Hand-over after the visit to a firm that rents robot hands and small laboratory machines to universities and trade shows. Each finger or slide is moved by a miniature electric linear actuator with its electronics and a force sensor built in. Hirers overload them, knock them and pull on the cables. The firm wants 1,500 a year.

**What it has to do**
- Stroke 10 mm. Push and pull 70 N on 8 V, for up to a fifth of the time.
- About 18 mm/s unloaded, at least 7 mm/s at 70 N.
- Hold 100 N either way with the supply off.
- Know its position at switch-on without a homing run, and repeat to 0.05 mm.
- Report push and pull up to 100 N in steps of 2 N or finer, also at standstill.

**What it has to fit**
- At most 12 mm wide, 17 mm high and 75 mm long with the rod in, threads included, cable excluded. At most 35 g.
- Front: the linkage's M3 screw reaches 3 mm into the moving end. Fitters tighten it to 0.5 N m without holding the rod.
- Rear: the customer's bracket is tapped M3. There is no other mounting point.
- One four-core cable, 2.3 mm across, with a keyed four-pin plug at 1.25 mm pitch: 8 V at up to 2 A, and a 3.3 V serial bus.

**What it has to survive**
- 15 N sideways at the tip of the extended rod.
- A 20 N tug on the cable.
- Dry indoor use, IP40.
- A worn motor must be replaceable at a workshop bench.

This is a premium product: size and reliability come before cost. The maker is a precision machining shop that also makes small gears and circuit boards. Its finest gear hob is module 0.3, and its thinnest board is 0.8 mm.

---

Two things shape this actuator. It must hold 100 N with no current, and it hangs between two M3 threads, so every newton passes through the rear one. A knock on the extended tip also bends the rear end with a lever of nearly 70 mm.

**In line, because length is what I have**

A motor beside the screw would make a shorter body. An 8.5 mm can, a 6 mm bearing and three 0.8 mm walls already stack to 16.9 of the 17 mm allowed, and I would need another gear pair to cross over. In line, rod, screw, reducer, motor and sensor come to 63.7 mm with the rod in, so I take that. The body is 10.8 x 13.2 mm. The driver board, at 0.8 mm the thinnest the shop makes, lies above the reducer and motor.

**Holding without current**

A ball screw would run back under load and need a brake. A plain M3 x 0.5 thread has a lead angle of atan(0.5/(π x 2.675)) = 3.4°, and locks as long as friction stays above about 0.05. Greased bronze on steel should give 0.1 or more. The price is efficiency: I reckon with 21% for screw and bearings and 16.5% with the gears.

The motor is a bought coreless one, 8.5 x 20 mm, 34,500 rpm, stalling at 4 mN m and 1.8 A. One 4:1 planetary stage would stall at about 37 N. Two stages give 16:1 and 4 x 16 x 0.165 x 2π/0.5 = 133 N. At 70 N the motor gives 2.1 mN m and turns at about half speed, which is 8.5 mm/s. It then takes 0.95 A through 4.4 ohms, so the winding loses 4 W. I estimate that it bears 1 W on average, hence a quarter of the time.

With the shop's module 0.3, a 15-tooth sun and planets need a ring of 13.5 mm pitch diameter, wider than the whole product. I go to module 0.15 and part all eight wheels off drawn pinion wire of one 15-tooth section: nickel silver for the suns, bronze for the planets. One broached steel ring with 45 teeth serves both stages.

Thrust must stay out of the gears. The screw runs in a steel bearing housing, threaded M8 x 0.5 into the front housing, with a 3 x 6 mm thrust ball bearing on each side of a 1 mm web. Push goes through a retainer nut and the front bearing, pull through the plate on the screw's end and the rear one. Each bearing is rated 300 N static, against 133 N at stall. The retainer is run up to 0.01 mm of end play and locked.

The bronze drive nut screws into the hollow rod. Its lug runs in a keyway under the roof of the front housing and stops the rod turning. The fitter's 0.5 N m passes into the housing there: 143 N at a 3.5 mm lever on about 1.9 mm² of flank is 75 MPa, which the aluminium bears. Tightening the linkage screw also tightens the joint between rod and nut. Undoing it relies on the thread locker.

**Knowing position and force**

Counting motor turns loses the position at switch-off. I put a potentiometer foil in the keyway, above the nut, with a gold-plated spring wiper on the nut itself. It reads the rod, so play in thread and gears shows in the reading. A small acetal slider insulates the wiper.

Motor current is a poor measure of force here: five sixths of the torque is friction, and at standstill there is no current. So the rear stud grows out of a diaphragm that carries a foil gauge. It is 6.4 mm across and 0.4 mm thick, in hardened 420 stainless. The neck behind it flares to 3.2 mm where they meet, so 100 N give roughly 0.4 x 100/0.4² = 250 MPa. I expect about 7 counts per newton.

The neck is 2.2 mm at its waist. A 15 N knock at the tip, 66.7 mm away, would bend it with 957 MPa, above the yield of about 850. The stem therefore passes a reamed land in the stainless sensor cap with 0.015 mm a side, and leans on it first. I estimate contact from 2.7 N at the tip. Above that, friction on the land disturbs the force reading: at 15 N some 300 N press on it, and a friction of 0.1 hides 30 N. Without the land the sensor would bend, so this stays open. The firm must say what side load its linkages bring; above 2.7 N they need a guide of their own.

**Housings, and getting the wires in**

At 1,500 a year, and with walls down to 0.4 mm where the housings interlock, I mill them from 6061-T6 and anodise them. Die casting would neither fill such walls nor repay its tools. Gear and motor housing have one straight-through inner section, so board channel and screw slots can be broached. Each housing centres on the next by a 0.6 mm tongue in a rebate. Four M1.2 x 37 tie screws pull the stack together; a pull of 100 N adds at most 25 N to each, or 34 MPa. No catalogue has them so long, so they are cold-headed. Rod, screw and bearing parts are turned, and only the slider is moulded.

Plugs would take room that I lack. All leads are soldered to the board's tail, which stands about 6 mm out of the motor housing. The stud fills the middle of the rear end, so the cable leaves over the sensor cap through a ridge, which brings the height to 15.2 mm. A ferrule crimped on the jacket bears on a threaded gland and takes the tug.

Assembly starts with the position strip in the front housing. Then come the screw with its bearings, ring gear, planets, adapter and motor. Running the motor draws the rod in, and the front cap closes the nose. Gear housing, motor housing and board follow. The gauge's wires are soldered with the rear housing 6 mm off, the cable's with it 1.8 mm off. Gland, sensor and tie screws close the unit.

The motor's nose is threaded into its adapter with weak thread locker. To change it, one undoes the tie screws, unsolders ten joints, takes the rear housing off and unscrews the can, which stands 4 mm out of the motor housing.

**Against the hand-over**

- Stroke: met, 10 mm, with hard stops 0.25 mm beyond each end.
- 70 N: to be tested; 103 N by calculation at the controller's limit of 1.4 A.
- Duty of a fifth: to be tested; a quarter is estimated.
- Speed: to be tested. 18 mm/s is the motor's no-load speed through the gearing, and drag will take some off. 8.5 mm/s is calculated at 70 N.
- Holding 100 N unpowered: locks by calculation; to be tested under vibration.
- Position at switch-on: met. Repeating to 0.05 mm: to be tested.
- Force in 2 N steps: to be tested; under 15 N sideways missed by the sum above, and open.
- Size: met, 10.8 x 15.2 x 63.7 mm. Mass: met, 29 g.
- M3 interfaces, cable and plug: met, with 3 mm of thread in the rod, 2.3 mm on the stud, a 2.3 mm cable and four keyed pins at 1.25 mm. 0.5 N m at the rod: to be tested. The lug bears it with 75 MPa, but the same torque tightens the drive nut's hollow stud, which has less than 0.3 mm of wall between its two threads. Undoing needs a test too.
- 8 V, 2 A: met; the controller limits the motor to 1.4 A. The 3.3 V serial bus has two of the four cores, and is to be tested.
- 15 N sideways: to be tested. The bracket must be tight on the stem's shoulder. If it is loose, the stud's 2.3 mm neck sees about 900 MPa and yields, so a tightening torque must be worked out and given to the fitters.
- 20 N tug: to be tested at the crimp.
- IP40: met by the gaps, all well under 1 mm.
- Motor change: met, but it is soldering work.

Three other weak spots remain. At full stroke only about five turns of the nut carry the load, at 9 MPa for 100 N, so wear there will set the life, which a long run at 70 N must show before release. The rear housing's wall that takes the push is 0.5 mm thick; the sensor's bonded rim shares that load, and the wall's stress at 100 N has still to be worked out. And a nut driven hard into the retainer could jam, so the controller's limits must keep it away.

design.py (build123d, millimetres) builds the pieces and their assembly, and ends with product, the parts list, where each made piece names the folder of its shop programs. Its other words: bodies: what moves as one, the first standing still; joins: how the copies of a body hold; joints: a tree, each at 0 in the pose drawn; couples: gears, screws, belts and cables; cables: drawn only; order: each copy with the way it comes from, and how far; show: about six seconds of the product at work; stands: false if it is held, hung or bolted down; mounted: what a wall, door or bench holds; carries: the load of its use; yearly: how many are made in a year; spec: the ratings, loads, sizes and flows of such a product; drives: what moves each axis; tools: tool points with their payload; tolerances: datums, sizes and fits that matter, by piece. Part 1 of 2:

FILE: design.py
"""Micro servo linear actuator with force sensor: 10 mm stroke, 70 N, 8 V.

Most pieces are built with their z along the actuator's axis, toward the rear, and their y up; boards, slider, wiper and plug lie along x.
X_ names are stations along that axis, counted from the front cap's face.
"""
import math

from build123d import *


# ---------------------------------------------------------------- fits
PLAY = 0.04  # running and pilot fits, off the shaft
PRESS = 0.02  # the screw's bush
SUN_PRESS = 0.03  # the second sun's spigot
RING_PRESS = 0.03  # both seats of the ring gear; what goes into them is held to js7
PIN_PRESS = 0.01  # off the hole; the pins' m6 adds to it
PEG_PRESS = 0.1  # the slider's moulded acetal pegs, in reamed holes
BOND = 0.02  # room for retaining compound in the first sun
LEAD_IN, FINE_LEAD = 0.3, 0.15  # lead-in chamfers; the fine one is for walls under 0.6 and for the wheels

# ---------------------------------------------------------------- outside
AXIS_H = 5.4  # axis above the underside
BODY_W, BODY_H = 10.8, 13.2
CORNER_W, CORNER_H = 2.2, 3.2  # each corner of the body is two tangent arcs
CORNER_R, FLANK_R = 1.7, 4.2
BODY_TOP = BODY_H - AXIS_H
NOSE_W, NOSE_H, NOSE_R = 8.4, 10.8, 1.4
NOSE_UP = 1.0  # middle of the nose above the axis
CAP_L, FRONT_L, GEAR_L, RIBBED_L, REAR_L, SENSOR_L = 4.5, 19.5, 8.5, 15, 7, 4.5
X_FRONT = CAP_L
X_GEAR = X_FRONT + FRONT_L
X_RIBBED = X_GEAR + GEAR_L
X_REAR = X_RIBBED + RIBBED_L
X_SENSOR = X_REAR + REAR_L
X_END = X_SENSOR + SENSOR_L
NOSE_L, FLARE_R = 12.5, 3  # straight part of the front housing, and the flare behind it
GROOVES, GROOVE_W, GROOVE_DEEP, GROOVE_PITCH, RIB_R = 6, 1, 0.6, 2, 0.3
GROOVE_FIRST = (RIBBED_L - (GROOVES - 1) * GROOVE_PITCH - GROOVE_W) / 2
SEAM = 0.1  # broken edges where two housings meet
CAP_EDGE_R = 0.5
RIDGE_UP, RIDGE_R, RIDGE_BLEND = 7.6, 2.2, 3  # cable ridge on the rear housing
RAMP_START, RAMP_R = 0.5, 3  # its hollow front slope
HOOD_L, HOOD_UP, HOOD_EDGE_R = 1, 5.3, 0.2  # its overhang above the sensor cap
SENSOR_W, SENSOR_R, SENSOR_EDGE = 10.4, 0.8, 0.2

# ---------------------------------------------------------------- stroke
STROKE = 10
ROD_IN = 0.5  # what the rod stands out when fully in
OUT = 8.5
OVERRUN = 0.25  # from the controller's limits to the hard stops

# ---------------------------------------------------------------- screws
CAP_SCREW_D, CAP_SCREW_P, CAP_SCREW_L, CAP_SCREW_HEAD, CAP_SCREW_HIGH = 1.2, 0.25, 6, 1.8, 0.5
CAP_SCREW_DX, CAP_SCREW_DY = 6.2, 8.6
CAP_SCREW_HOLE, CAP_SCREW_TAP, CAP_SCREW_DRILL = 1.3, 2.8, 3.4
NOTCH_R, NOTCH_DEEP = 1.05, 0.8  # corner notches for the heads
CAP_SCREWS = [(i * CAP_SCREW_DX / 2, NOSE_UP + j * CAP_SCREW_DY / 2) for i, j in ((1, 1), (-1, 1), (-1, -1), (1, -1))]
TIE_D, TIE_P, TIE_L, TIE_HEAD, TIE_HIGH, TIE_KEY = 1.2, 0.25, 37, 2, 1, 0.9  # tie screws through all housings
TIE_THREAD, TIE_SOCKET = 4, 0.7
TIE_CIRCLE, TIE_ANGLE = 10.05, 49
TIE_HOLE, TIE_TAP, TIE_DRILL, TIE_SINK_D, TIE_SINK = 1.3, 2.9, 3.5, 2.1, 1.1
TIES = [(TIE_CIRCLE / 2 * math.cos(a), TIE_CIRCLE / 2 * math.sin(a))
        for a in map(math.radians, (TIE_ANGLE, 180 - TIE_ANGLE, 180 + TIE_ANGLE, -TIE_ANGLE))]

# ---------------------------------------------------------------- rooms in the housings
NOSE_BORE = 6.8
SPIGOT_D, SPIGOT_L, RECESS_L = 7.6, 0.8, 0.9  # pilot of the front cap
REBATE_WALL, REBATE_DEEP, TONGUE_L = 0.4, 0.7, 0.6  # a tongue in a rebate centres and clocks each housing on the next
SLOT_W, SLOT_UP = 2.6, 5.9  # keyway for the nut's lug, with the position strip under its roof
MOUNT_D, MOUNT_P, MOUNT_TAP, MOUNT_DRILL = 8, 0.5, 4.1, 5  # M8 x 0.5 for the reducer
X_MOUNT = X_GEAR - REBATE_DEEP
MOTOR_D, MOTOR_L = 8.5, 20
DRIVE_D = 8.8  # reducer and motor hang clear in this bore; heat paste fills the gap round the can
THROAT_W, LEDGE_UP = 6, 4.75  # board channel
GUIDE_W, GUIDE_UP, GUIDE_MOUTH = 7.4, 5.8, 1.45  # grooves for the board's edges, countersunk at the rear
GUIDES = [(side * (GUIDE_W - GUIDE_UP + LEDGE_UP) / 2, (LEDGE_UP + GUIDE_UP) / 2) for side in (1, -1)]
CHANNEL_W, CHANNEL_UP = 6.6, 6.8
BAY_DOWN, BAY_UP, BAY_R = 4.5, 6.9, 1.05  # wiring bay of the rear housing, as wide as the drive's bore
CORE_WAY_W, CORE_WAY_UP = 4.5, BODY_TOP - REBATE_WALL  # channel in the bay's roof for the cable's cores, as far as the gland's thread
REAR_WALL = 0.5
PILOT_D, PILOT_L = 7.5, 0.5  # pilot of the force element
OUTLET_D, OUTLET_P, OUTLET_TAP, OUTLET_DEEP = 3.5, 0.35, 2.6, 4.5  # M3.5 x 0.35 for the gland

# ---------------------------------------------------------------- rod, nut and wiper
ROD_D = 5
BUSH_D, BUSH_L, LIP_D = 6, 4, 5.2
X_STOP = CAP_L + 0.1  # the bush's rear face is the nut's outer stop
LIP_L = X_STOP - BUSH_L
ROD_L = ROD_IN + STROKE + X_STOP + OVERRUN
TIP_D, TIP_P, TIP_TAP, TIP_DRILL = 3, 0.5, 3, 3.8  # ISO M3 x 3 deep for the load
ROD_WEB = 0.4  # closes the rod against dust
JOINT_D, JOINT_P, JOINT_L, JOINT_TAP = 4, 0.35, 5, 5.6  # M4 x 0.35 between rod and nut
JOINT_FREE_D, JOINT_FREE_L = 4.1, 0.9
HEAD_L, HEAD_PLAY, HEAD_FLAT, LUG_UP, LUG_R = 2.8, 0.1, 1.9, 3.9, 1.1
NUT_L = JOINT_L + HEAD_L
NUT_FREE_D, NUT_FREE_L = 3.2, 0.5  # clears the screw's collar
SLIDER_L, SLIDER_W, SLIDER_T = 2.4, 2.4, 0.5  # insulates the wiper and carries no load
FEET, FOOT_D, FOOT_L, FOOT_DRILL = [(-0.45, -0.5), (0.45, 0.5)], 0.8, 1, 1.4  # its two pegs in the lug
PEG_W, PEG_L, STAKE_LAP, STAKE_H = 1.1, 0.8, 0.35, 0.25  # oblong peg, heat-staked over the wiper
WIPER_T, WIPER_L, WIPER_BEND_R = 0.1, 2.2, 0.4
FINGERS, FINGER_W = (-0.8, -0.3, 0.3, 0.8), 0.3  # two on the track and two on the collector
WIPER_W = 2 * FINGERS[-1] + FINGER_W
FINGER_ANGLE, FINGER_FREE = 9, 4  # free, the fingers stand 0.2 higher, and each presses with 0.09 N
FINGER_TIP, TIP_ANGLE = 0.6, 35  # leads the fingers under the strip
X_ROD = -ROD_IN - OUT
X_HEAD = X_ROD + ROD_L
X_NUT = X_HEAD - JOINT_L

# ---------------------------------------------------------------- lead screw and bearings
# The screw ends in the reducer's output carrier. A thrust bearing lies on each side of the bearing housing's web: push goes
# through the retainer and the front one, pull through the carrier's plate and the rear one. A bush in the web takes side load.
SCREW_D, LEAD = 3, 0.5  # M3 x 0.5, self-locking
THREAD_L, NECK_D, NECK_L = 11.1, 2.3, 2.1
JOURNAL_D = 2.97  # slides through bearings and bush
RETAINER_D, RETAINER_L, RETAINER_FLATS = 5.4, 1.3, 4.5  # a nut on the collar's thread, run up until the end play is 0.01, and locked
X_RETAINER = ROD_L - ROD_IN + HEAD_L + OVERRUN  # the drive nut's inner stop
COLLAR_OUT, COLLAR_THREAD = 0.45, 2.25  # the collar stands out of the retainer
X_SCREW = X_RETAINER - COLLAR_OUT - NECK_L - THREAD_L
BEARING_BORE, BEARING_D, BEARING_H, RACE_T, RACE_STEP = 3, 6, 2.8, 0.9, 0.2  # F3-6M
BALL_D, BALLS, CAGE_T = 1.2, 6, 0.4
POCKET_D, WEB_T, WEB_BORE, SCREW_BUSH_L = 6.1, 1, 4, 0.9
X_BEARING = X_RETAINER + RETAINER_L
X_WEB = X_BEARING + BEARING_H
X_TEETH = X_WEB + WEB_T + BEARING_H
BAND_L, RELIEF_D, RELIEF_L = 2.8, 7.3, 1
X_BAND = X_MOUNT - RELIEF_L - BAND_L
FLANGE_L, FLANGE_FLATS = 1, 7.5  # a socket on two flats screws the bearing housing in, before the ring gear goes on

# ---------------------------------------------------------------- planetary reducer, 2 x 4:1
MODULE, PRESSURE_ANGLE, BACKLASH = 0.15, 20, 0.015
WHEEL_TEETH, PLANETS = 15, 3  # of each sun and planet
RING_TEETH = 3 * WHEEL_TEETH
STAGE_RATIO = 1 + RING_TEETH / WHEEL_TEETH
ORBIT = MODULE * WHEEL_TEETH
RING_D, RING_SEAT = MOTOR_D, 7.4
RING_BORE = 6.55  # tips cut back to clear the planets' roots
END_PLAY = 0.1  # at each side of a planet: 0.4 in all, as the first carrier floats
CARRIER_D, CARRIER_T = 6.2, 1
PLANET_W, PLANET_BORE = 1.5, 0.85
PIN_D, PIN_L = 0.8, 2.4  # pressed flush against an anvil, they end inside the planets
PIN_HOLE = PIN_D - PIN_PRESS
WASHER_BORE, WASHER_D, WASHER_T = 3, 6, 0.1  # DIN 988
STAGE_L = CARRIER_T + PLANET_W + WASHER_T + 2 * END_PLAY
SUN_SPIGOT = 1.5  # the second sun is pressed into the first carrier up to its teeth
PINION_L = 1.3  # the first sun
ADAPTER_T = 1
X_RING = X_MOUNT + FLANGE_L
X_STAGES = (X_TEETH, X_TEETH + STAGE_L)  # front faces of the screw's plate and of the first carrier
X_ADAPTER = X_TEETH + 2 * STAGE_L
X_MOTOR = X_ADAPTER + ADAPTER_T

# ---------------------------------------------------------------- motor
MOTOR_NOSE_D, MOTOR_NOSE_P, MOTOR_NOSE_L = 3, 0.35, 0.9  # M3 x 0.35, whose core lets the first sun through
SHAFT_D, SHAFT_OUT, SHAFT_FLAT = 1, 2.4, 0.9  # the first sun slides onto a flat and stops at its end
MOTOR_LEADS, BRUSH_CAP_IN = 3.4, 0.4  # between the two leads; the brush cap lies inside the rim

# ---------------------------------------------------------------- force sensor
ELEMENT_D, ELEMENT_L, ELEMENT_BORE, DIAPHRAGM_T = 8, 1.2, 6.4, 0.4
RIM_PLAY, PILOT_PLAY = 0.06, 0.1
WAIST_D, WAIST_L = 2.2, 1  # only this round waist backs the diaphragm
# The cap's reamed land is the overload stop. The stem is centred in it by a foil while the rim is bonded, and meets it from 2.7 N
# across the extended rod's tip; 20 N there then stress diaphragm and waist with 650 MPa, against a yield of 850.
STEM_D, STEM_PLAY, LAND_L = 5, 0.03, 0.8
DIAPHRAGM_ROOM_D, DIAPHRAGM_ROOM, STEM_ROOM_D = 6.8, 0.3, 5.6
STEM_PROUD, STEM_FLATS, STEM_FLATS_L = 0.9, 4, 0.8  # mounting shoulder, with flats for a spanner while the stud is tightened
STUD_D, STUD_P, STUD_OUT = 3, 0.5, 4.2  # ISO M3, for a bracket or a swivel foot
STUD_NECK_D, STUD_NECK_L = 2.3, 1  # thread relief
GAUGE_D, GAUGE_T = 6.2, 0.1  # tangential grids at radius 0.6 to 1.4, radial ones at 2.4 to 2.9, tabs between them
X_GAUGE = X_SENSOR + ELEMENT_L - DIAPHRAGM_T - GAUGE_T

# ---------------------------------------------------------------- boards and wiring; pads are (along, across) on their board
BOARD_L, BOARD_W, BOARD_T, FILM_T = 30.4, 7.2, 0.8, 0.1  # the board is as thin as the shop makes it
X_BOARD = X_MOUNT + 0.15
BOARD_UP = LEDGE_UP + FILM_T
FILM_FROM, FILM_L = 0.5, 26
SIGNAL_HOLE, MOTOR_HOLE = 0.4, 0.5  # all leads end on the board's tail, which stands out of the motor housing
STRIP_HOLES = [(27.7, y) for y in (1.9, 0, -1.9)]
MOTOR_HOLES = [(29.65, 0.7), (29.65, -0.7)]
GAUGE_HOLES = [(29.65, 1.9), (28.7, 1.9), (28.7, -1.9), (29.65, -1.9)]
CABLE_PADS = [(26.1, y) for y in (2.1, 0.6, -0.6, -2.1)]
STRIP_L, STRIP_W, STRIP_T = 18.5, 2.5, 0.8
X_STRIP = X_MOUNT - 0.1 - STRIP_L
STRIP_UP = SLOT_UP - STRIP_T
TRACK_FROM, TRACK_L, TRACK_W, TRACK_T, TRACK_TAB = 4.7, 12.3, 2.3, 0.1, 0.6  # foil with track, collector and three solder tabs
STRIP_PADS = [(17.65, y) for y in (-0.6, 0, 0.6)]  # inner end, outer end, collector
CABLE_D, CORE_D, LEAD_D, WIRE_D = 2.3, 0.6, 0.5, 0.25
CORE_LAP = 0.75  # a core's tip, ahead of the middle of its pad
GLAND_D, GLAND_HIGH, GLAND_FLATS, GLAND_RIM = 4, 0.8, 3.3, 0.2
GLAND_L, GLAND_BORE, GLAND_NECK_D, GLAND_NECK_L = 2, 2.4, 3.05, 0.9
FERRULE_D, FERRULE_BORE, FERRULE_L = 2.9, 2.1, 1.2  # crimped on the jacket, it bears on the gland when the cable is pulled
PLUG_L, PLUG_W, PLUG_H, PLUG_PITCH = 4, 6.8, 3.2, 1.25
X_OUTLET = X_SENSOR + HOOD_L
X_FERRULE = X_OUTLET - GLAND_L - FERRULE_L
X_COIL, COIL_Y, COIL_R, X_PLUG = 40, 22, 11, 70

BASE = (Align.CENTER, Align.CENTER, Align.MIN)
TOP = (Align.CENTER, Align.CENTER, Align.MAX)
FLIP = Rot(180, 0, 0)


# ================================================================ sketches
def body_corner(inset=0):
    """The body's upper right corner about the middle of its section: top end, junction of the two arcs, side end."""
    x, y = BODY_W / 2, BODY_H / 2
    small, large = Vector(x - CORNER_W, y - CORNER_R), Vector(x - FLANK_R, y - CORNER_H)
    junction = small + (small - large).normalized() * (CORNER_R - inset)
    return (small.X, y - inset), (junction.X, junction.Y), (x - inset, large.Y)


def body_section(inset=0):
    top, junction, side = body_corner(inset)
    with BuildSketch() as section:
        with BuildLine():
            Line((0, top[1]), top)
            RadiusArc(top, junction, CORNER_R - inset)
            RadiusArc(junction, side, FLANK_R - inset)
            Line(side, (side[0], 0))
            mirror(about=Plane.XZ)
            mirror(about=Plane.YZ)
        make_face()
    return Pos(0, BODY_H / 2 - AXIS_H) * section.sketch


def nose_section():
    with BuildSketch() as section:
        with Locations((0, NOSE_UP)):
            RectangleRounded(NOSE_W, NOSE_H, NOSE_R)
    return section.sketch


def ridge_blend():
    """The hollow blend right of the ridge: where it leaves the ridge, and where it meets the body's corner."""
    ridge, corner = Vector(0, RIDGE_UP), Vector(BODY_W / 2 - CORNER_W, BODY_TOP - CORNER_R)
    a, b, gap = RIDGE_R + RIDGE_BLEND, CORNER_R + RIDGE_BLEND, (corner - ridge).length
    turn = math.degrees(math.acos((a * a + gap * gap - b * b) / (2 * a * gap)))
    centre = ridge + (corner - ridge).normalized().rotate(Axis.Z, turn) * a
    leaves, meets = ridge + (centre - ridge) * (RIDGE_R / a), corner + (centre - corner) * (CORNER_R / b)
    return (leaves.X, leaves.Y), (meets.X, meets.Y)


def ridge_section():
    leaves, meets = ridge_blend()
    with BuildSketch() as section:
        with BuildLine():
            RadiusArc((-leaves[0], leaves[1]), leaves, RIDGE_R)
            RadiusArc(leaves, meets, -RIDGE_BLEND)
            RadiusArc((-meets[0], meets[1]), (-leaves[0], leaves[1]), -RIDGE_BLEND)
            Line(meets, (-meets[0], meets[1]))
        make_face()
    return section.sketch


def channel_outline():
    """The board channel above the drive's bore, with a groove for each edge of the board."""
    right = [(THROAT_W / 2, 0), (THROAT_W / 2, LEDGE_UP), (GUIDE_W / 2, LEDGE_UP), (GUIDE_W / 2, GUIDE_UP),
             (CHANNEL_W / 2, GUIDE_UP), (CHANNEL_W / 2, CHANNEL_UP)]
    return right + [(-x, y) for x, y in reversed(right)]


def drive_room():
    """The drive's bore, the board channel and four open slots for the tie screws."""
    with BuildSketch() as section:
        Circle(DRIVE_D / 2)
        Polygon(*channel_outline(), align=None)
        for x, y in TIES:
            SlotCenterPoint((x / 2, y / 2), (x, y), TIE_HOLE)
    return section.sketch


def bay_section():
    with BuildSketch() as section:
        with Locations((0, (BAY_UP - BAY_DOWN) / 2)):
            RectangleRounded(DRIVE_D, BAY_UP + BAY_DOWN, BAY_R)
    return section.sketch


def core_way_section():
    with BuildSketch() as section:
        with Locations((0, CORE_WAY_UP)):
            RectangleRounded(CORE_WAY_W, CORE_WAY_W, BAY_R, align=(Align.CENTER, Align.MAX))
    return section.sketch


def tongue_section():
    return body_section(REBATE_WALL + PLAY / 2)


def head_section():
    """The drive nut's head: a round guide, cut down at both sides of its lug."""
    with BuildSketch() as section:
        Circle((NOSE_BORE - HEAD_PLAY) / 2)
        with Locations((0, HEAD_FLAT)):
            Rectangle(NOSE_BORE, NOSE_BORE, align=(Align.CENTER, Align.MIN), mode=Mode.SUBTRACT)
        Rectangle(SLOT_W - HEAD_PLAY, LUG_UP, align=(Align.CENTER, Align.MIN))
        fillet(section.vertices().group_by(Axis.Y)[-2].sort_by(Axis.X)[1:3], LUG_R)
    return section.sketch


def half_section(points):
    """The sketch of a turned piece from its (diameter, z) corners."""
    with BuildSketch(Plane.XZ) as section:
        with BuildLine():
            Polyline(*[(d / 2, z) for d, z in points], close=True)
        make_face()
    return section.sketch


def tapped_hole(d, pitch, tapped, drilled):
    """A tapped blind hole that ends in the point of a 140 degree drill."""
    core = d - pitch
    tip = drilled + core / 2 * math.tan(math.radians(20))
    with BuildPart(mode=Mode.PRIVATE) as hole:
        revolve(half_section([(0, 0), (d, 0), (d, tapped), (core, tapped), (core, drilled), (0, tip)]))
    return hole.part


def lead_in(d, size):
    """The chamfer at the mouth of a bore that goes from z = 0 toward +z."""
    with BuildPart(mode=Mode.PRIVATE) as mouth:
        Cone(d / 2 + size, d / 2 - size, 2 * size, align=BASE)
    return mouth.part


def two_flats(across, length):
    """What a mill takes off a round, from z = 0 up, to leave two flats for a spanner."""
    with BuildPart(mode=Mode.PRIVATE) as cut:
        with GridLocations(2 * across, 0, 2, 1):
            Box(across, 2 * across, length, align=BASE)
    return cut.part


def flank(teeth, thickness, low, high):
    """Three (radius, half angle) points up an involute flank, for a tooth that is so thick on its pitch circle."""
    pitch = MODULE * teeth / 2
    base = pitch * math.cos(math.radians(PRESSURE_ANGLE))
    involute = lambda r: math.sqrt(max(r * r / base ** 2 - 1, 0)) - math.acos(min(base / r, 1))
    low = max(low, base)
    return [(r, thickness / (2 * pitch) + involute(pitch) - involute(r)) for r in (low, (low + high) / 2, high)]


def gear_section(teeth, root_d, tip_d, thickness):
    """An involute wheel with a tooth on +x."""
    points = flank(teeth, thickness, root_d / 2, tip_d / 2)
    right = [(r * math.cos(a), -r * math.sin(a)) for r, a in points]
    left = [(x, -y) for x, y in right]
    with BuildSketch() as tooth:
        with BuildLine():
            Polyline(left[0], (0, 0), right[0])
            ThreePointArc(*right)
            RadiusArc(right[2], left[2], -tip_d / 2)
            ThreePointArc(*left)
        make_face()
    with BuildSketch() as wheel:
        Circle(root_d / 2)
        with PolarLocations(0, teeth):
            add(tooth.sketch)
    return wheel.sketch


WHEEL_D = MODULE * (WHEEL_TEETH + 2)
WHEEL = (WHEEL_TEETH, MODULE * (WHEEL_TEETH - 2.5), WHEEL_D, math.pi * MODULE / 2 - BACKLASH)  # teeth, root and tip diameter, tooth thickness
RING_GAPS = (RING_TEETH, RING_BORE, MODULE * (RING_TEETH + 2.5), math.pi * MODULE / 2 + BACKLASH)


# ================================================================ housings
def make_front_cap():
    with BuildPart() as cap:
        extrude(nose_section(), CAP_L)
        fillet(cap.edges().group_by(Axis.Z)[0], CAP_EDGE_R)
        chamfer(cap.edges().group_by(Axis.Z)[-1], SEAM)
        with BuildSketch():  # corner notches, open to both sides
            with Locations(*[(x + math.copysign(NOTCH_R, x), y + math.copysign(NOTCH_R, y)) for x, y in CAP_SCREWS]):
                RectangleRounded(4 * NOTCH_R, 4 * NOTCH_R, NOTCH_R)
        extrude(amount=NOTCH_DEEP, mode=Mode.SUBTRACT)
        with BuildSketch(Plane.XY.offset(CAP_L)):  # recess for the spigot, opened into the two lower screw holes
            Circle(SPIGOT_D / 2)
            for x, y in CAP_SCREWS[2:]:
                SlotCenterPoint((x / 2, y / 2), (x, y), CAP_SCREW_HOLE)
        extrude(amount=-RECESS_L, mode=Mode.SUBTRACT)
        with Locations((0, 0, CAP_L)):
            CounterBoreHole(LIP_D / 2, BUSH_D / 2, CAP_L - LIP_L)
            with Locations(*CAP_SCREWS):
                Hole(CAP_SCREW_HOLE / 2)
        add(Pos(0, 0, CAP_L) * FLIP * lead_in(SPIGOT_D, SEAM), mode=Mode.SUBTRACT)
        add(Pos(0, 0, CAP_L - RECESS_L) * FLIP * lead_in(BUSH_D, LEAD_IN), mode=Mode.SUBTRACT)
    return cap.part


def make_front_housing():
    flare_end, floor = NOSE_L + FLARE_R, FRONT_L - REBATE_DEEP
    with BuildPart() as housing:
        with Locations((0, 0, flare_end)):
            Box(2 * BODY_H, 2 * BODY_H, FRONT_L - flare_end, align=BASE)
        extrude(nose_section(), flare_end)
        fillet(housing.faces().filter_by(Plane.XY).sort_by(Axis.Z)[1].inner_wires()[0].edges(), FLARE_R)
        extrude(body_section(), FRONT_L, mode=Mode.INTERSECT)
        chamfer(housing.edges().group_by(Axis.Z)[0] + housing.edges().group_by(Axis.Z)[-1], SEAM)
        Cylinder((SPIGOT_D - PLAY) / 2, SPIGOT_L, align=TOP)
        chamfer(housing.edges().group_by(Axis.Z)[0], FINE_LEAD)
        extrude(Pos(0, 0, floor) * body_section(REBATE_WALL), REBATE_DEEP, mode=Mode.SUBTRACT)
        with Locations((0, 0, floor)):
            CounterBoreHole(NOSE_BORE / 2, (MOUNT_D - MOUNT_P) / 2, MOUNT_DRILL)
            Hole(MOUNT_D / 2, MOUNT_TAP)
        with BuildSketch():
            Rectangle(SLOT_W, SLOT_UP, align=(Align.CENTER, Align.MIN))
        extrude(amount=FRONT_L, both=True, mode=Mode.SUBTRACT)
        with Locations(*CAP_SCREWS):
            add(tapped_hole(CAP_SCREW_D, CAP_SCREW_P, CAP_SCREW_TAP, CAP_SCREW_DRILL), mode=Mode.SUBTRACT)
        with Locations(*[Pos(x, y, floor) * FLIP for x, y in TIES]):
            add(tapped_hole(TIE_D, TIE_P, TIE_TAP, TIE_DRILL), mode=Mode.SUBTRACT)
    return housing.part


def tongue():
    """The tongue on a housing's face at z = 0, toward -z."""
    with BuildPart(mode=Mode.PRIVATE) as spigot:
        extrude(Pos(0, 0, -TONGUE_L) * tongue_section(), TONGUE_L)
        chamfer(spigot.edges().group_by(Axis.Z)[0], LEAD_IN)
    return spigot.part


def make_gear_housing():
    with BuildPart() as housing:
        extrude(body_section(), GEAR_L)
        chamfer(housing.edges().filter_by(Plane.XY), SEAM)
        add(tongue())
        extrude(Pos(0, 0, GEAR_L - REBATE_DEEP) * body_section(REBATE_WALL), REBATE_DEEP, mode=Mode.SUBTRACT)
        extrude(drive_room(), GEAR_L, both=True, mode=Mode.SUBTRACT)
        add(Pos(0, 0, -TONGUE_L) * lead_in(DRIVE_D, FINE_LEAD), mode=Mode.SUBTRACT)
    return housing.part


def make_motor_housing():
    with BuildPart() as housing:
        extrude(body_section(), RIBBED_L)
        for k in range(GROOVES):
            with BuildSketch(Plane.XY.offset(GROOVE_FIRST + k * GROOVE_PITCH)):
                Rectangle(2 * BODY_H, 2 * BODY_H)
                add(body_section(GROOVE_DEEP), mode=Mode.SUBTRACT)
            extrude(amount=GROOVE_W, mode=Mode.SUBTRACT)
        flanks = housing.faces().filter_by(Plane.XY).sort_by(Axis.Z)[1:-1]
        fillet([edge for face in flanks for edge in face.outer_wire().edges()], RIB_R)
        chamfer(housing.edges().group_by(Axis.Z)[0] + housing.edges().group_by(Axis.Z)[-1], SEAM)
        add([tongue(), Pos(0, 0, RIBBED_L) * Rot(0, 180, 0) * tongue()])
        extrude(drive_room(), RIBBED_L + TONGUE_L, both=True, mode=Mode.SUBTRACT)
        add(Pos(0, 0, -TONGUE_L) * lead_in(DRIVE_D, FINE_LEAD), mode=Mode.SUBTRACT)
        with Locations(*[(x, y, RIBBED_L + TONGUE_L) for x, y in GUIDES]):
            Cone(0, GUIDE_MOUTH / 2, GUIDE_MOUTH / 2, align=TOP, mode=Mode.SUBTRACT)
    return housing.part


def make_rear_housing():
    length = REAR_L + HOOD_L
    with BuildPart() as housing:
        extrude(ridge_section(), length)
        with BuildSketch(Plane.YZ):  # the hollow ramp up to the ridge
            with Locations((BODY_TOP + RAMP_R, RAMP_START - RAMP_R)):
                SlotCenterToCenter(2 * RAMP_R, 2 * RAMP_R, rotation=90)
        extrude(amount=BODY_W, both=True, mode=Mode.SUBTRACT)
        extrude(body_section(), length)
        fillet(housing.edges().group_by(Axis.Z)[-1], HOOD_EDGE_R)
        with BuildSketch(Plane.XY.offset(REAR_L)):  # the sensor cap lies under the hood
            with Locations((0, HOOD_UP)):
                Rectangle(2 * BODY_W, BODY_H, align=(Align.CENTER, Align.MAX))
        extrude(amount=HOOD_L, mode=Mode.SUBTRACT)
        extrude(body_section(REBATE_WALL), REBATE_DEEP, mode=Mode.SUBTRACT)
        extrude(bay_section(), REAR_L - REAR_WALL, mode=Mode.SUBTRACT)
        extrude(core_way_section(), length - OUTLET_TAP, mode=Mode.SUBTRACT)
        with BuildSketch():
            Circle(PILOT_D / 2)
            with Locations(*TIES):
                Circle(TIE_HOLE / 2)
        extrude(amount=REAR_L, mode=Mode.SUBTRACT)
        with Locations(Pos(0, RIDGE_UP, length) * FLIP):
            add(tapped_hole(OUTLET_D, OUTLET_P, OUTLET_TAP, OUTLET_DEEP), mode=Mode.SUBTRACT)
    return housing.part


def make_sensor_cap():
    """Holds the force element by its rim. The rear housing's hood clocks it."""
    with BuildPart() as cap:
        with BuildSketch():
            RectangleRounded(SENSOR_W, SENSOR_W, SENSOR_R)
        extrude(amount=SENSOR_L)
        chamfer(cap.edges().filter_by(Plane.XY), SENSOR_EDGE)
        with Locations(FLIP):
            CounterBoreHole(STEM_D / 2, ELEMENT_D / 2, ELEMENT_L)
            Hole(DIAPHRAGM_ROOM_D / 2, ELEMENT_L + DIAPHRAGM_ROOM)
            Hole(STEM_ROOM_D / 2, SENSOR_L - LAND_L - FINE_LEAD)
        add([lead_in(ELEMENT_D, FINE_LEAD), Pos(0, 0, SENSOR_L - LAND_L - FINE_LEAD) * lead_in(STEM_D, FINE_LEAD)], mode=Mode.SUBTRACT)
        with Locations(*[(x, y, SENSOR_L) for x, y in TIES]):
            CounterBoreHole(TIE_HOLE / 2, TIE_SINK_D / 2, TIE_SINK)
    return cap.part


# ================================================================ rod, nut, slider and wiper
def make_rod_bush():
    with BuildPart() as bush:
        Cylinder((BUSH_D - PLAY) / 2, BUSH_L, align=BASE)
        chamfer(bush.edges().group_by(Axis.Z)[0], FINE_LEAD)
        Hole(ROD_D / 2)
        add(Pos(0, 0, BUSH_L) * FLIP * lead_in(ROD_D, FINE_LEAD), mode=Mode.SUBTRACT)
    return bush.part


def make_push_rod():
    with BuildPart() as rod:
        Cylinder((ROD_D - PLAY) / 2, ROD_L, align=BASE)
        chamfer(rod.edges().group_by(Axis.Z)[0], LEAD_IN)
        with Locations(FLIP):
            CounterBoreHole((TIP_D - TIP_P) / 2, TIP_D / 2, TIP_TAP, TIP_DRILL)
        with Locations((0, 0, ROD_L)):
            CounterBoreHole((JOINT_D - JOINT_P) / 2, JOINT_D / 2, JOINT_TAP, ROD_L - TIP_DRILL - ROD_WEB)
            Hole(JOINT_FREE_D / 2, JOINT_FREE_L)
    return rod.part


def foot_holes():
    """Where the slider's pegs stand on the nut's lug."""
    return [(across, LUG_UP, JOINT_L + SLIDER_L / 2 + along) for along, across in FEET]


def make_drive_nut():
    with BuildPart() as nut:
        extrude(Pos(0, 0, JOINT_L) * head_section(), HEAD_L)
        chamfer(nut.edges().group_by(Axis.Z)[-1], LEAD_IN)
        Cylinder(JOINT_D / 2, JOINT_L, align=BASE)
        chamfer(nut.edges().group_by(Axis.Z)[0], FINE_LEAD)
        with Locations((0, 0, NUT_L)):
            CounterBoreHole(SCREW_D / 2, NUT_FREE_D / 2, NUT_FREE_L)
        with Locations(*[Location(place, (-90, 0, 0)) for place in foot_holes()]):
            Hole(FOOT_D / 2, FOOT_DRILL)
    return nut.part


def make_slider(staked=True):
    """The wiper's insulating pad. It lies along x with its underside on z = 0, and is moulded with a plain peg."""
    head = (PEG_W + 2 * STAKE_LAP, PEG_L + 2 * STAKE_LAP)
    area = lambda w, h: (w - h) * h + math.pi * h * h / 4
    with BuildPart() as slider:
        Box(SLIDER_L, SLIDER_W, SLIDER_T, align=BASE)
        with Locations(*FEET):
            Cylinder((FOOT_D + PEG_PRESS) / 2, FOOT_L, align=TOP)
        chamfer(slider.edges().group_by(Axis.Z)[0], FINE_LEAD)
        with BuildSketch(Plane.XY.offset(SLIDER_T)):
            SlotOverall(PEG_W, PEG_L, rotation=90)
        extrude(amount=WIPER_T + (0 if staked else STAKE_H * area(*head) / area(PEG_W, PEG_L)))
        if staked:
            with BuildSketch(Plane.XY.offset(SLIDER_T + WIPER_T)):
                SlotOverall(*head, rotation=90)
            extrude(amount=STAKE_H)
    return slider.part


def finger_length():
    """The straight part of a finger that brings its crown against the track."""
    a = math.radians(FINGER_ANGLE)
    return (STRIP_UP - TRACK_T - LUG_UP - SLIDER_T - WIPER_T - (2 * WIPER_BEND_R + WIPER_T) * (1 - math.cos(a))) / math.sin(a)


def make_wiper():
    """Four sprung fingers that bridge the resistive track and the collector. Its foot lies on z = 0, the fingers point to +x."""
    mid = WIPER_BEND_R + WIPER_T / 2
    with BuildPart() as wiper:
        with BuildSketch(Plane.XZ):
            with BuildLine():
                foot = Line((-WIPER_L / 2, WIPER_T / 2), (WIPER_L / 2, WIPER_T / 2))
                root = JernArc(foot @ 1, foot % 1, mid, FINGER_ANGLE)
                finger = PolarLine(root @ 1, finger_length(), FINGER_ANGLE)
                crown = JernArc(finger @ 1, finger % 1, mid, -FINGER_ANGLE - TIP_ANGLE)
                PolarLine(crown @ 1, FINGER_TIP, -TIP_ANGLE)
            trace(line_width=WIPER_T)
        extrude(amount=WIPER_W / 2, both=True)
        with BuildSketch():
            with Locations((WIPER_L / 2 - FINGER_W, 0)):
                Rectangle(STROKE, 2 * WIPER_W, align=(Align.MIN, Align.CENTER))
            with Locations(*[(0, y) for y in FINGERS]):
                Rectangle(2 * STROKE, FINGER_W, mode=Mode.SUBTRACT)
            SlotOverall(PEG_W, PEG_L, rotation=90)
        extrude(amount=SLOT_UP, mode=Mode.SUBTRACT)
    return wiper.part


# ================================================================ screw and its bearings
def lead_screw_corners():
    collar, plate, run_in = THREAD_L + NECK_L, X_TEETH - X_SCREW, (SCREW_D - NECK_D) / 2
    return [(NECK_D, 0), (SCREW_D, run_in), (SCREW_D, THREAD_L), (NECK_D, THREAD_L), (NECK_D, collar), (SCREW_D, collar), (SCREW_D, collar + COLLAR_THREAD),
            (JOURNAL_D, collar + COLLAR_THREAD), (JOURNAL_D, plate), (CARRIER_D, plate), (CARRIER_D, plate + CARRIER_T)]


def make_lead_screw():
    """Thread, neck, collar, journal and the plate that carries the second stage's planets."""
    corners = lead_screw_corners()
    end = corners[-1][1]
    with BuildPart() as screw:
        revolve(half_section([(0, 0), *corners, (0, end)]))
        with Locations((0, 0, end)), PolarLocations(ORBIT, PLANETS):
            Hole(PIN_HOLE / 2, CARRIER_T)
    return screw.part


def bearing_housing_corners():
    flange, end = X_MOUNT - X_BAND, X_TEETH - END_PLAY - X_BAND
    seat, run_in = RING_SEAT + RING_PRESS, (MOUNT_D - RELIEF_D) / 2
    return [(RELIEF_D, 0), (MOUNT_D, run_in), (MOUNT_D, BAND_L), (RELIEF_D, BAND_L), (RELIEF_D, flange), (RING_D, flange), (RING_D, flange + FLANGE_L),
            (seat, flange + FLANGE_L), (seat, end - LEAD_IN), (seat - 2 * LEAD_IN, end)]


def bearing_pocket_corners(mouth, floor):
    """One bearing's pocket, from its mouth down to the web's bore."""
    way = math.copysign(FINE_LEAD, floor - mouth)
    return [(POCKET_D + 2 * FINE_LEAD, mouth), (POCKET_D, mouth + way), (POCKET_D, floor), (WEB_BORE, floor)]


def make_bearing_housing():
    corners, web = bearing_housing_corners(), X_WEB - X_BAND
    with BuildPart() as housing:
        revolve(half_section([*corners, *bearing_pocket_corners(corners[-1][1], web + WEB_T), *bearing_pocket_corners(0, web)[::-1]]))
        add(Pos(0, 0, X_MOUNT - X_BAND) * two_flats(FLANGE_FLATS, FLANGE_L), mode=Mode.SUBTRACT)
    return housing.part


def make_screw_bush():
    with BuildPart() as bush:
        Cylinder((WEB_BORE + PRESS) / 2, SCREW_BUSH_L, align=BASE)
        chamfer(bush.edges().group_by(Axis.Z)[0], FINE_LEAD)
        Hole(BEARING_BORE / 2)
    return bush.part


def make_retainer():
    with BuildPart() as retainer:
        Cylinder(RETAINER_D / 2, RETAINER_L, align=BASE)
        chamfer(retainer.edges().group_by(Axis.Z)[0], FINE_LEAD)
        add(two_flats(RETAINER_FLATS, RETAINER_L), mode=Mode.SUBTRACT)
        Hole(SCREW_D / 2)
    return retainer.part


def make_housing_washer():
    """A thrust bearing's still washer, with its back on z = 0, and its caged balls."""
    ring = (BEARING_BORE + BEARING_D) / 4
    with BuildPart() as washer:
        Cylinder(BEARING_D / 2, RACE_T, align=BASE)
        with Locations((0, 0, BEARING_H / 2)):
            Cylinder((BEARING_D - RACE_STEP) / 2, CAGE_T)
            with PolarLocations(ring, BALLS):
                Sphere(BALL_D / 2)
        Hole((BEARING_BORE + RACE_STEP) / 2)
    return washer.part


def make_shaft_washer():
    """Its turning washer, about the same origin."""
    with BuildPart() as washer:
        with Locations((0, 0, BEARING_H)):
            Cylinder((BEARING_D - RACE_STEP) / 2, RACE_T, align=TOP)
        with Locations((0, 0, BEARING_H / 2)):
            Torus((BEARING_BORE + BEARING_D) / 4, (BALL_D + PLAY) / 2, mode=Mode.SUBTRACT)
        Hole(BEARING_BORE / 2)
    return washer.part


# ================================================================ reducer and motor
def make_ring_gear():
    length = X_MOTOR - X_RING
    with BuildPart() as ring:
        Cylinder(RING_D / 2, length, align=BASE)
        chamfer(ring.edges().filter_by(GeomType.CIRCLE), FINE_LEAD)
        extrude(gear_section(*RING_GAPS), length, mode=Mode.SUBTRACT)
        for end, depth in ((Pos(0, 0, 0), X_TEETH - X_RING), (Pos(0, 0, length) * FLIP, ADAPTER_T)):
            with Locations(end * FLIP):
                Hole(RING_SEAT / 2, depth)
            add(end * lead_in(RING_SEAT, FINE_LEAD), mode=Mode.SUBTRACT)
    return ring.part


def wheel(width):
    """A length of pinion wire. Its teeth are chamfered at the front, where they slide into mesh."""
    with BuildPart(mode=Mode.PRIVATE) as blank:
        extrude(gear_section(*WHEEL), width)
        revolve(half_section([(WHEEL_D - 2 * FINE_LEAD, 0), (WHEEL_D + 2 * FINE_LEAD, 0), (WHEEL_D + 2 * FINE_LEAD, 2 * FINE_LEAD)]), mode=Mode.SUBTRACT)
    return blank.part


def make_planet():
    with BuildPart() as planet:
        add(wheel(PLANET_W))
        Hole(PLANET_BORE / 2)
        add(lead_in(PLANET_BORE, FINE_LEAD), mode=Mode.SUBTRACT)
    return planet.part


def shaft_end(play=0):
    """The section of the motor's shaft at its flat."""
    with BuildSketch() as section:
        Circle((SHAFT_D + play) / 2)
        with Locations((0, SHAFT_FLAT + (play - SHAFT_D) / 2)):
            Rectangle(SHAFT_D, SHAFT_D, align=(Align.CENTER, Align.MIN), mode=Mode.SUBTRACT)
    return section.sketch


def make_first_sun():
    with BuildPart() as sun:
        add(wheel(PINION_L))
        extrude(shaft_end(BOND), PINION_L, mode=Mode.SUBTRACT)
    return sun.part


def make_second_sun():
    with BuildPart() as sun:
        add(wheel(PLANET_W))
        with Locations((0, 0, PLANET_W)):
            Cylinder((SUN_SPIGOT + SUN_PRESS) / 2, CARRIER_T - END_PLAY, align=BASE)
        chamfer(sun.edges().group_by(Axis.Z)[-1], FINE_LEAD)
    return sun.part


def make_first_carrier():
    with BuildPart() as carrier:
        Cylinder(CARRIER_D / 2, CARRIER_T, align=BASE)
        chamfer(carrier.edges().group_by(Axis.Z)[0], FINE_LEAD)
        with PolarLocations(ORBIT, PLANETS):
            Hole(PIN_HOLE / 2)
        Hole(SUN_SPIGOT / 2)
    return carrier.part


def make_planet_pin():
    with BuildPart() as pin:
        Cylinder(PIN_D / 2, PIN_L, align=BASE)
        chamfer(pin.edges().filter_by(GeomType.CIRCLE), PIN_D / 10)
    return pin.part


def make_ring(bore, d, thickness):
    with BuildPart() as ring:
        Cylinder(d / 2, thickness, align=BASE)
        Hole(bore / 2)
    return ring.part


def make_thrust_washer():
    return make_ring(WASHER_BORE, WASHER_D, WASHER_T)


def make_motor_adapter():
    with BuildPart() as adapter:
        Cylinder((RING_SEAT + RING_PRESS) / 2, ADAPTER_T, align=BASE)
        chamfer(adapter.edges().group_by(Axis.Z)[0], FINE_LEAD)
        Hole(MOTOR_NOSE_D / 2)
    return adapter.part


def make_motor_can():
    with BuildPart() as can:
        Cylinder(MOTOR_D / 2, MOTOR_L, align=BASE)
        fillet(can.edges().filter_by(GeomType.CIRCLE), LEAD_IN)
        Cylinder(MOTOR_NOSE_D / 2, MOTOR_NOSE_L, align=TOP)
        with Locations((0, 0, MOTOR_L)):
            Hole(MOTOR_D / 2 - 0.5, BRUSH_CAP_IN)
        with Locations(FLIP * Pos(0, 0, MOTOR_NOSE_L)):
            Hole((SHAFT_D + PLAY) / 2, MOTOR_L - 1)
    return can.part


def make_motor_shaft():
    with BuildPart() as shaft:
        with Locations((0, 0, -SHAFT_OUT)):
            Cylinder(SHAFT_D / 2, SHAFT_OUT + MOTOR_L - 2, align=BASE)
        chamfer(shaft.edges().group_by(Axis.Z)[0], FINE_LEAD)
        with Locations((0, SHAFT_FLAT - SHAFT_D / 2, -SHAFT_OUT)):
            Box(SHAFT_D, SHAFT_D, PINION_L, align=(Align.CENTER, Align.MIN, Align.MIN), mode=Mode.SUBTRACT)
    return shaft.part


# ================================================================ force sensor
def force_element_corners():
    """From the pilot to the stud's tip, without the waist."""
    shoulder, end, run_in = SENSOR_L + STEM_PROUD, SENSOR_L + STUD_OUT, (STUD_D - STUD_NECK_D) / 2
    pilot, rim, stem = PILOT_D - PILOT_PLAY, ELEMENT_D - RIM_PLAY, STEM_D - STEM_PLAY
    return [(pilot - 2 * FINE_LEAD, -PILOT_L), (pilot, FINE_LEAD - PILOT_L), (pilot, 0), (rim, 0), (rim, ELEMENT_L - FINE_LEAD), (rim - 2 * FINE_LEAD, ELEMENT_L),
            (stem, ELEMENT_L), (stem, shoulder - FINE_LEAD), (stem - 2 * FINE_LEAD, shoulder), (STUD_NECK_D, shoulder),
            (STUD_NECK_D, shoulder + STUD_NECK_L), (STUD_D, shoulder + STUD_NECK_L), (STUD_D, end - run_in), (STUD_NECK_D, end)]


def make_force_element():
    """A diaphragm with a stiff rim; its stem ends in the mounting stud, so that all thrust passes through it."""
    corners = force_element_corners()
    with BuildPart() as element:
        revolve(half_section([(0, -PILOT_L), *corners, (0, corners[-1][1])]))
        with BuildSketch(Plane.XZ):
            with Locations((WAIST_D / 2, ELEMENT_L)):
                SlotOverall(ELEMENT_D, WAIST_L, align=(Align.MIN, Align.MIN))
        revolve(mode=Mode.SUBTRACT)
        with Locations(Pos(0, 0, -PILOT_L) * FLIP):
            Hole(ELEMENT_BORE / 2, PILOT_L + ELEMENT_L - DIAPHRAGM_T)
        add(Pos(0, 0, SENSOR_L + STEM_PROUD - STEM_FLATS_L) * two_flats(STEM_FLATS, STEM_FLATS_L), mode=Mode.SUBTRACT)
    return element.part


def make_strain_gauge():
    with BuildPart() as gauge:
        Cylinder(GAUGE_D / 2, GAUGE_T, align=BASE)
    return gauge.part


# ================================================================ boards; these lie along x, with their undersides on z = 0
def make_driver_board():
    with BuildPart() as board:
        Box(BOARD_L, BOARD_W, BOARD_T, align=(Align.MIN, Align.CENTER, Align.MIN))
        with Locations(*STRIP_HOLES, *GAUGE_HOLES):
            Hole(SIGNAL_HOLE / 2)
        with Locations(*MOTOR_HOLES):
            Hole(MOTOR_HOLE / 2)
    return board.part


def make_board_insulator():
    with BuildPart() as film:
        Box(FILM_L, BOARD_W, FILM_T, align=(Align.MIN, Align.CENTER, Align.MIN))
    return film.part


def make_position_strip():
    with BuildPart() as strip:
        Box(STRIP_L, STRIP_W, STRIP_T, align=(Align.MIN, Align.CENTER, Align.MIN))
    return strip.part


def make_carbon_track():
    with BuildPart() as track:
        Box(TRACK_L, TRACK_W, TRACK_T, align=(Align.MIN, Align.CENTER, Align.MIN))
    return track.part


# ================================================================ screws, gland and plug
def make_cap_screw():
    with BuildPart() as screw:
        Cylinder(CAP_SCREW_HEAD / 2, CAP_SCREW_HIGH, align=BASE)
        fillet(screw.edges().group_by(Axis.Z)[-1], CAP_SCREW_HIGH / 2)
        with BuildSketch(Plane.XY.offset(CAP_SCREW_HIGH)):  # cross recess
            with PolarLocations(0, 2, angular_range=180):
                Rectangle(CAP_SCREW_D, CAP_SCREW_P)
        extrude(amount=-0.4, mode=Mode.SUBTRACT)
        Cylinder(CAP_SCREW_D / 2, CAP_SCREW_L, align=TOP)
        chamfer(screw.edges().group_by(Axis.Z)[0], FINE_LEAD)
    return screw.part


def make_tie_screw():
    with BuildPart() as screw:
        Cylinder(TIE_HEAD / 2, TIE_HIGH, align=BASE)
        chamfer(screw.edges().group_by(Axis.Z)[-1], SEAM)
        with BuildSketch(Plane.XY.offset(TIE_HIGH)):
            RegularPolygon(TIE_KEY / 2, 6, major_radius=False)
        extrude(amount=-TIE_SOCKET, mode=Mode.SUBTRACT)
        Cylinder(TIE_D / 2, TIE_L, align=TOP)
        chamfer(screw.edges().group_by(Axis.Z)[0], FINE_LEAD)
    return screw.part


def gland_corners():
    return [(OUTLET_D - 2 * FINE_LEAD, -GLAND_L), (OUTLET_D, FINE_LEAD - GLAND_L), (OUTLET_D, -GLAND_NECK_L), (GLAND_NECK_D, -GLAND_NECK_L), (GLAND_NECK_D, 0),
            (GLAND_D, 0), (GLAND_D, GLAND_HIGH - LEAD_IN), (GLAND_D - 2 * LEAD_IN, GLAND_HIGH)]


def make_cable_gland():
    """A threaded bush with two flats and an eased mouth. Its head stands on z = 0."""
    with BuildPart() as gland:
        revolve(half_section([(GLAND_BORE, -GLAND_L), *gland_corners(), (GLAND_BORE + 2 * FINE_LEAD, GLAND_HIGH), (GLAND_BORE, GLAND_HIGH - FINE_LEAD)]))
        add(Pos(0, 0, GLAND_RIM) * two_flats(GLAND_FLATS, GLAND_HIGH), mode=Mode.SUBTRACT)
    return gland.part


def make_ferrule():
    return make_ring(FERRULE_BORE, FERRULE_D, FERRULE_L)


def make_plug():
    """Four sockets at 1.25 pitch, keyed by two ribs. It lies along x, with the cable at x = 0."""
    with BuildPart() as plug:
        Box(PLUG_L, PLUG_W, PLUG_H - 0.5, align=(Align.MIN, Align.CENTER, Align.MIN))
        with GridLocations(0, PLUG_W - 0.6, 1, 2):
            Box(PLUG_L, 0.6, PLUG_H, align=(Align.MIN, Align.CENTER, Align.MIN))
        with BuildSketch(Plane.YZ.offset(PLUG_L)):
            with Locations((0, CABLE_D / 2)), GridLocations(PLUG_PITCH, 0, 4, 1):
                Rectangle(0.7, 0.7)
        extrude(amount=-PLUG_L / 2, mode=Mode.SUBTRACT)
    return plug.part

# ================================================================ assembly
def station(x):
    """The place of a piece whose origin lies on the axis at x."""
    return Location(Plane((x, 0, AXIS_H), x_dir=(0, 1, 0), z_dir=(1, 0, 0)))


def orbit(x):
    """The places of the three planets or pins of a stage."""
    return [station(x) * place for place in PolarLocations(ORBIT, PLANETS)]


def point(x, across=0, up=0):
    return [x, across, AXIS_H + up]


if __name__ == "__main__":
    planet, pin, washer = make_planet(), make_planet_pin(), make_thrust_washer()
    still, turning, cap_screw, tie_screw = make_housing_washer(), make_shaft_washer(), make_cap_screw(), make_tie_screw()
    bearings = (station(X_WEB) * FLIP, station(X_WEB + WEB_T))
    assembly = Compound(children=[
        station(X_FRONT) * make_front_housing(),  # Front housing-1
        station(0) * make_front_cap(),  # Front cap-1
        station(X_GEAR) * make_gear_housing(),  # Gear housing-1
        station(X_RIBBED) * make_motor_housing(),  # Motor housing-1
        station(X_REAR) * make_rear_housing(),  # Rear housing-1
        station(X_SENSOR) * make_sensor_cap(),  # Sensor cap-1
        station(X_SENSOR) * make_force_element(),  # Force element-1
        station(X_GAUGE) * make_strain_gauge(),  # Strain gauge-1
        station(LIP_L) * make_rod_bush(),  # Rod bush-1
        station(X_ROD) * make_push_rod(),  # Push rod-1
        station(X_NUT) * make_drive_nut(),  # Drive nut-1
        Pos(point(X_HEAD + SLIDER_L / 2, up=LUG_UP)) * make_slider(),  # Slider-1
        Pos(point(X_HEAD + SLIDER_L / 2, up=LUG_UP + SLIDER_T)) * make_wiper(),  # Wiper-1
        station(X_SCREW) * make_lead_screw(),  # Lead screw-1
        station(X_BAND) * make_bearing_housing(),  # Bearing housing-1
        station(X_WEB + WEB_T - SCREW_BUSH_L) * make_screw_bush(),  # Screw bush-1
        *[place * still for place in bearings],  # Bearing housing washer
        *[place * turning for place in bearings],  # Bearing shaft washer
        station(X_RETAINER) * make_retainer(),  # Retainer-1
        station(X_RING) * make_ring_gear(),  # Ring gear-1
        station(X_STAGES[1]) * make_first_carrier(),  # First carrier-1
        *[place * pin for x in X_STAGES for place in orbit(x)],  # Planet pin
        *[place * planet for x in X_STAGES for place in orbit(x + CARRIER_T + END_PLAY)],  # Planet
        *[station(x + STAGE_L - WASHER_T) * washer for x in X_STAGES],  # Thrust washer
        station(X_STAGES[1] - PLANET_W) * make_second_sun(),  # Second sun-1
        station(X_MOTOR - SHAFT_OUT) * make_first_sun(),  # First sun-1
        station(X_ADAPTER) * make_motor_adapter(),  # Motor adapter-1
        station(X_MOTOR) * make_motor_can(),  # Motor can-1
        station(X_MOTOR) * make_motor_shaft(),  # Motor shaft-1
        Pos(point(X_BOARD, up=BOARD_UP)) * make_driver_board(),  # Driver board-1
        Pos(point(X_BOARD + FILM_FROM, up=LEDGE_UP)) * make_board_insulator(),  # Board insulator-1
        Pos(point(X_STRIP, up=SLOT_UP)) * FLIP * make_position_strip(),  # Position strip-1
        Pos(point(X_STRIP + TRACK_FROM, up=STRIP_UP - TRACK_T)) * make_carbon_track(),  # Carbon track-1
        *[station(NOTCH_DEEP) * Pos(x, y) * FLIP * cap_screw for x, y in CAP_SCREWS],  # Cap screw
        *[station(X_END - TIE_SINK) * Pos(x, y) * tie_screw for x, y in TIES],  # Tie screw
        station(X_OUTLET) * Pos(0, RIDGE_UP) * make_cable_gland(),  # Cable gland-1
        station(X_FERRULE) * Pos(0, RIDGE_UP) * make_ferrule(),  # Cable ferrule-1
        Pos(X_PLUG, PLUG_L / 2, 0) * Rot(0, 0, -90) * make_plug(),  # Plug-1
    ])


def made(folder, material, finish, *threads, **more):
    return {"folder": folder, "material": material, "finish": finish, **({"threads": list(threads)} if threads else {}), **more}


def thread(male, d, pitch, start, end, x=0, y=0):
    return {"male": male, "d": d, "pitch": pitch, "from": [x, y, start], "to": [x, y, end]}


def copies(name, *numbers):
    return [f"{name}-{n}" for n in numbers]


def cable(d, finish, *through):
    return {"d": d, "finish": finish, "through": [["frame", list(at), list(way)] for at, way in through]}


def on_board(pad, up=BOARD_UP):
    return point(X_BOARD + pad[0], pad[1], up)


def main_cable():
    low, high = CABLE_D / 2, 3 * CABLE_D / 2
    coil = [((X_COIL - COIL_R * math.sin(a), COIL_Y - COIL_R * math.cos(a), z), (-math.cos(a), math.sin(a), 0))
            for a, z in zip((k * math.pi / 2 for k in range(7)), (high, high, high, CABLE_D, low, low, low))]
    top, side, reach = AXIS_H + RIDGE_UP, COIL_Y - COIL_R, math.hypot(COIL_Y - COIL_R, AXIS_H + RIDGE_UP - high) / 2
    return cable(CABLE_D, "black rubber", (point(X_FERRULE, 0, RIDGE_UP), BEHIND), (point(X_END - 1, 0, RIDGE_UP), BEHIND),
                 ((X_END - 1 + reach, side / 2, (top + high) / 2), (0, side, high - top)), ((X_END - 1, side, high), AHEAD),
                 *coil, ((X_PLUG, PLUG_L / 2, low), (0, -1, 0)))


def core(pad, colour):
    """One core of the cable, from the end of its jacket to its pad, in a bow that lets the rear housing stand 1.8 mm off while it is soldered."""
    side, tip, low = math.copysign(1, pad[1]), X_BOARD + pad[0] - CORE_LAP, BOARD_UP + BOARD_T + CORE_D / 2
    if abs(pad[1]) > 1:  # the outer two leave the jacket lowest
        way = [((X_FERRULE, 0.9 * CORE_D, RIDGE_UP - 0.8 * CORE_D), (2, -1.1)), ((tip + 2, 2.25, low + 0.2), (0.3, -0.35)), ((tip, abs(pad[1]) + 0.25, low), (0.2, 0))]
    else:
        way = [((X_FERRULE, 0.5 * CORE_D, RIDGE_UP + 0.1 * CORE_D), (0.8, 0)), ((tip + 1.65, 1.2, low + 0.55), (-0.2, -0.75)), ((tip, abs(pad[1]) - 0.05, low), (-0.2, 0))]
    return cable(CORE_D, colour, *[(point(x, side * across, up), (-1, side * out, rise)) for (x, across, up), (out, rise) in way])


def strip_wire(pad, hole, colour):
    """From the strip, back between the drive and the board, and up through the board's tail."""
    across, low = -pad[1], (MOTOR_D / 2 + LEDGE_UP) / 2
    return cable(WIRE_D, colour, (point(X_STRIP + pad[0] - WIRE_D, across, STRIP_UP - WIRE_D / 2), (1, 0, -0.2)), (point(X_RING, across, low), BEHIND),
                 (point(X_MOTOR, hole[1], low), BEHIND), (on_board((hole[0] - 0.8, hole[1]), low), BEHIND), (on_board(hole), (1, 0, 1)))


def motor_lead(hole, colour):
    """From the brush cap, round one bend, and up behind the can."""
    cap, bend, across = X_MOTOR + MOTOR_L - BRUSH_CAP_IN, 3 * LEAD_D, math.copysign(MOTOR_LEADS / 2, hole[1])
    return cable(LEAD_D, colour, (point(cap, across), BEHIND), (point(cap + bend, across, bend), ABOVE), (on_board(hole), ABOVE))


def gauge_wire(hole, colour):
    """From the gauge, in a loop behind the motor that lets the rear housing stand 6 mm off while the wire is soldered."""
    side, inner = math.copysign(1, hole[1]), hole[0] < max(h[0] for h in GAUGE_HOLES)
    x, low = X_MOTOR + MOTOR_L + 0.9 - 0.5 * inner, -1.8 - 0.4 * inner
    return cable(WIRE_D, colour, (point(X_GAUGE, side * WIRE_D, low), AHEAD), (point(x, side * 1.8, low), (0, side, 0)), (point(x, side * 3.6, 0), ABOVE),
                 (point(x, side * 2.5, 3.2), (0, -side * 0.5, 1)), (on_board(hole), (-inner, -side * 0.5, 1)))


ALUMINIUM, STAINLESS, STEEL, BRONZE = "aluminium 6061-T6", "stainless steel 303", "alloy steel 42CrMo4", "phosphor bronze"
MOTOR = "coreless motor 8.5 x 20, M3 x 0.35 nose, shaft 1 with flat, 8 V, 34500 rpm, stall 4 mN m at 1.8 A"
BEARING = "thrust ball bearing F3-6M, grooved, 3 x 6 x 2.8, static rating 300 N"
AHEAD, BEHIND, ABOVE, BELOW = [-1, 0, 0], [1, 0, 0], [0, 0, 1], [0, 0, -1]
PLANET_JOINTS = [(f"planet {n}", "screw" if n <= PLANETS else "carrier", place.position)
                 for n, place in enumerate((p for x in X_STAGES for p in orbit(x + CARRIER_T + PLANET_W / 2)), 1)]

product = {
    "name": "Micro servo linear actuator with force sensor",
    "yearly": 1500,
    "pieces": {
        "Front cap": made("front_cap", ALUMINIUM, "aluminium"),
        "Front housing": made("front_housing", ALUMINIUM, "aluminium", thread(False, MOUNT_D, MOUNT_P, X_MOUNT - X_FRONT, X_MOUNT - X_FRONT - MOUNT_TAP)),
        "Gear housing": made("gear_housing", ALUMINIUM, "aluminium"),
        "Motor housing": made("motor_housing", ALUMINIUM, "aluminium"),
        "Rear housing": made("rear_housing", ALUMINIUM, "aluminium",
                             thread(False, OUTLET_D, OUTLET_P, REAR_L + HOOD_L, REAR_L + HOOD_L - OUTLET_TAP, y=RIDGE_UP)),
        "Sensor cap": made("sensor_cap", STAINLESS, "stainless steel"),
        "Force element": made("force_element", "stainless steel 420", "stainless steel"),
        "Rod bush": made("rod_bush", BRONZE, "bronze"),
        "Push rod": made("push_rod", STAINLESS, "stainless steel", thread(False, JOINT_D, JOINT_P, ROD_L - JOINT_FREE_L, ROD_L - JOINT_TAP)),
        "Drive nut": made("drive_nut", BRONZE, "bronze", thread(True, JOINT_D, JOINT_P, 0, JOINT_L - JOINT_FREE_L), thread(False, SCREW_D, LEAD, 0, NUT_L - NUT_FREE_L)),
        "Slider": made("slider", "acetal (POM)", "white plastic", set=True),
        "Wiper": made("wiper", "stainless spring steel 301", "gold", flexible=True),
        "Lead screw": made("lead_screw", STEEL, "steel", thread(True, SCREW_D, LEAD, 0, THREAD_L),
                           thread(True, SCREW_D, LEAD, THREAD_L + NECK_L, THREAD_L + NECK_L + COLLAR_THREAD)),
        "Bearing housing": made("bearing_housing", STEEL, "steel", thread(True, MOUNT_D, MOUNT_P, 0, BAND_L)),
        "Screw bush": made("screw_bush", BRONZE, "bronze"),
        "Retainer": made("retainer", STEEL, "steel", thread(False, SCREW_D, LEAD, 0, RETAINER_L)),
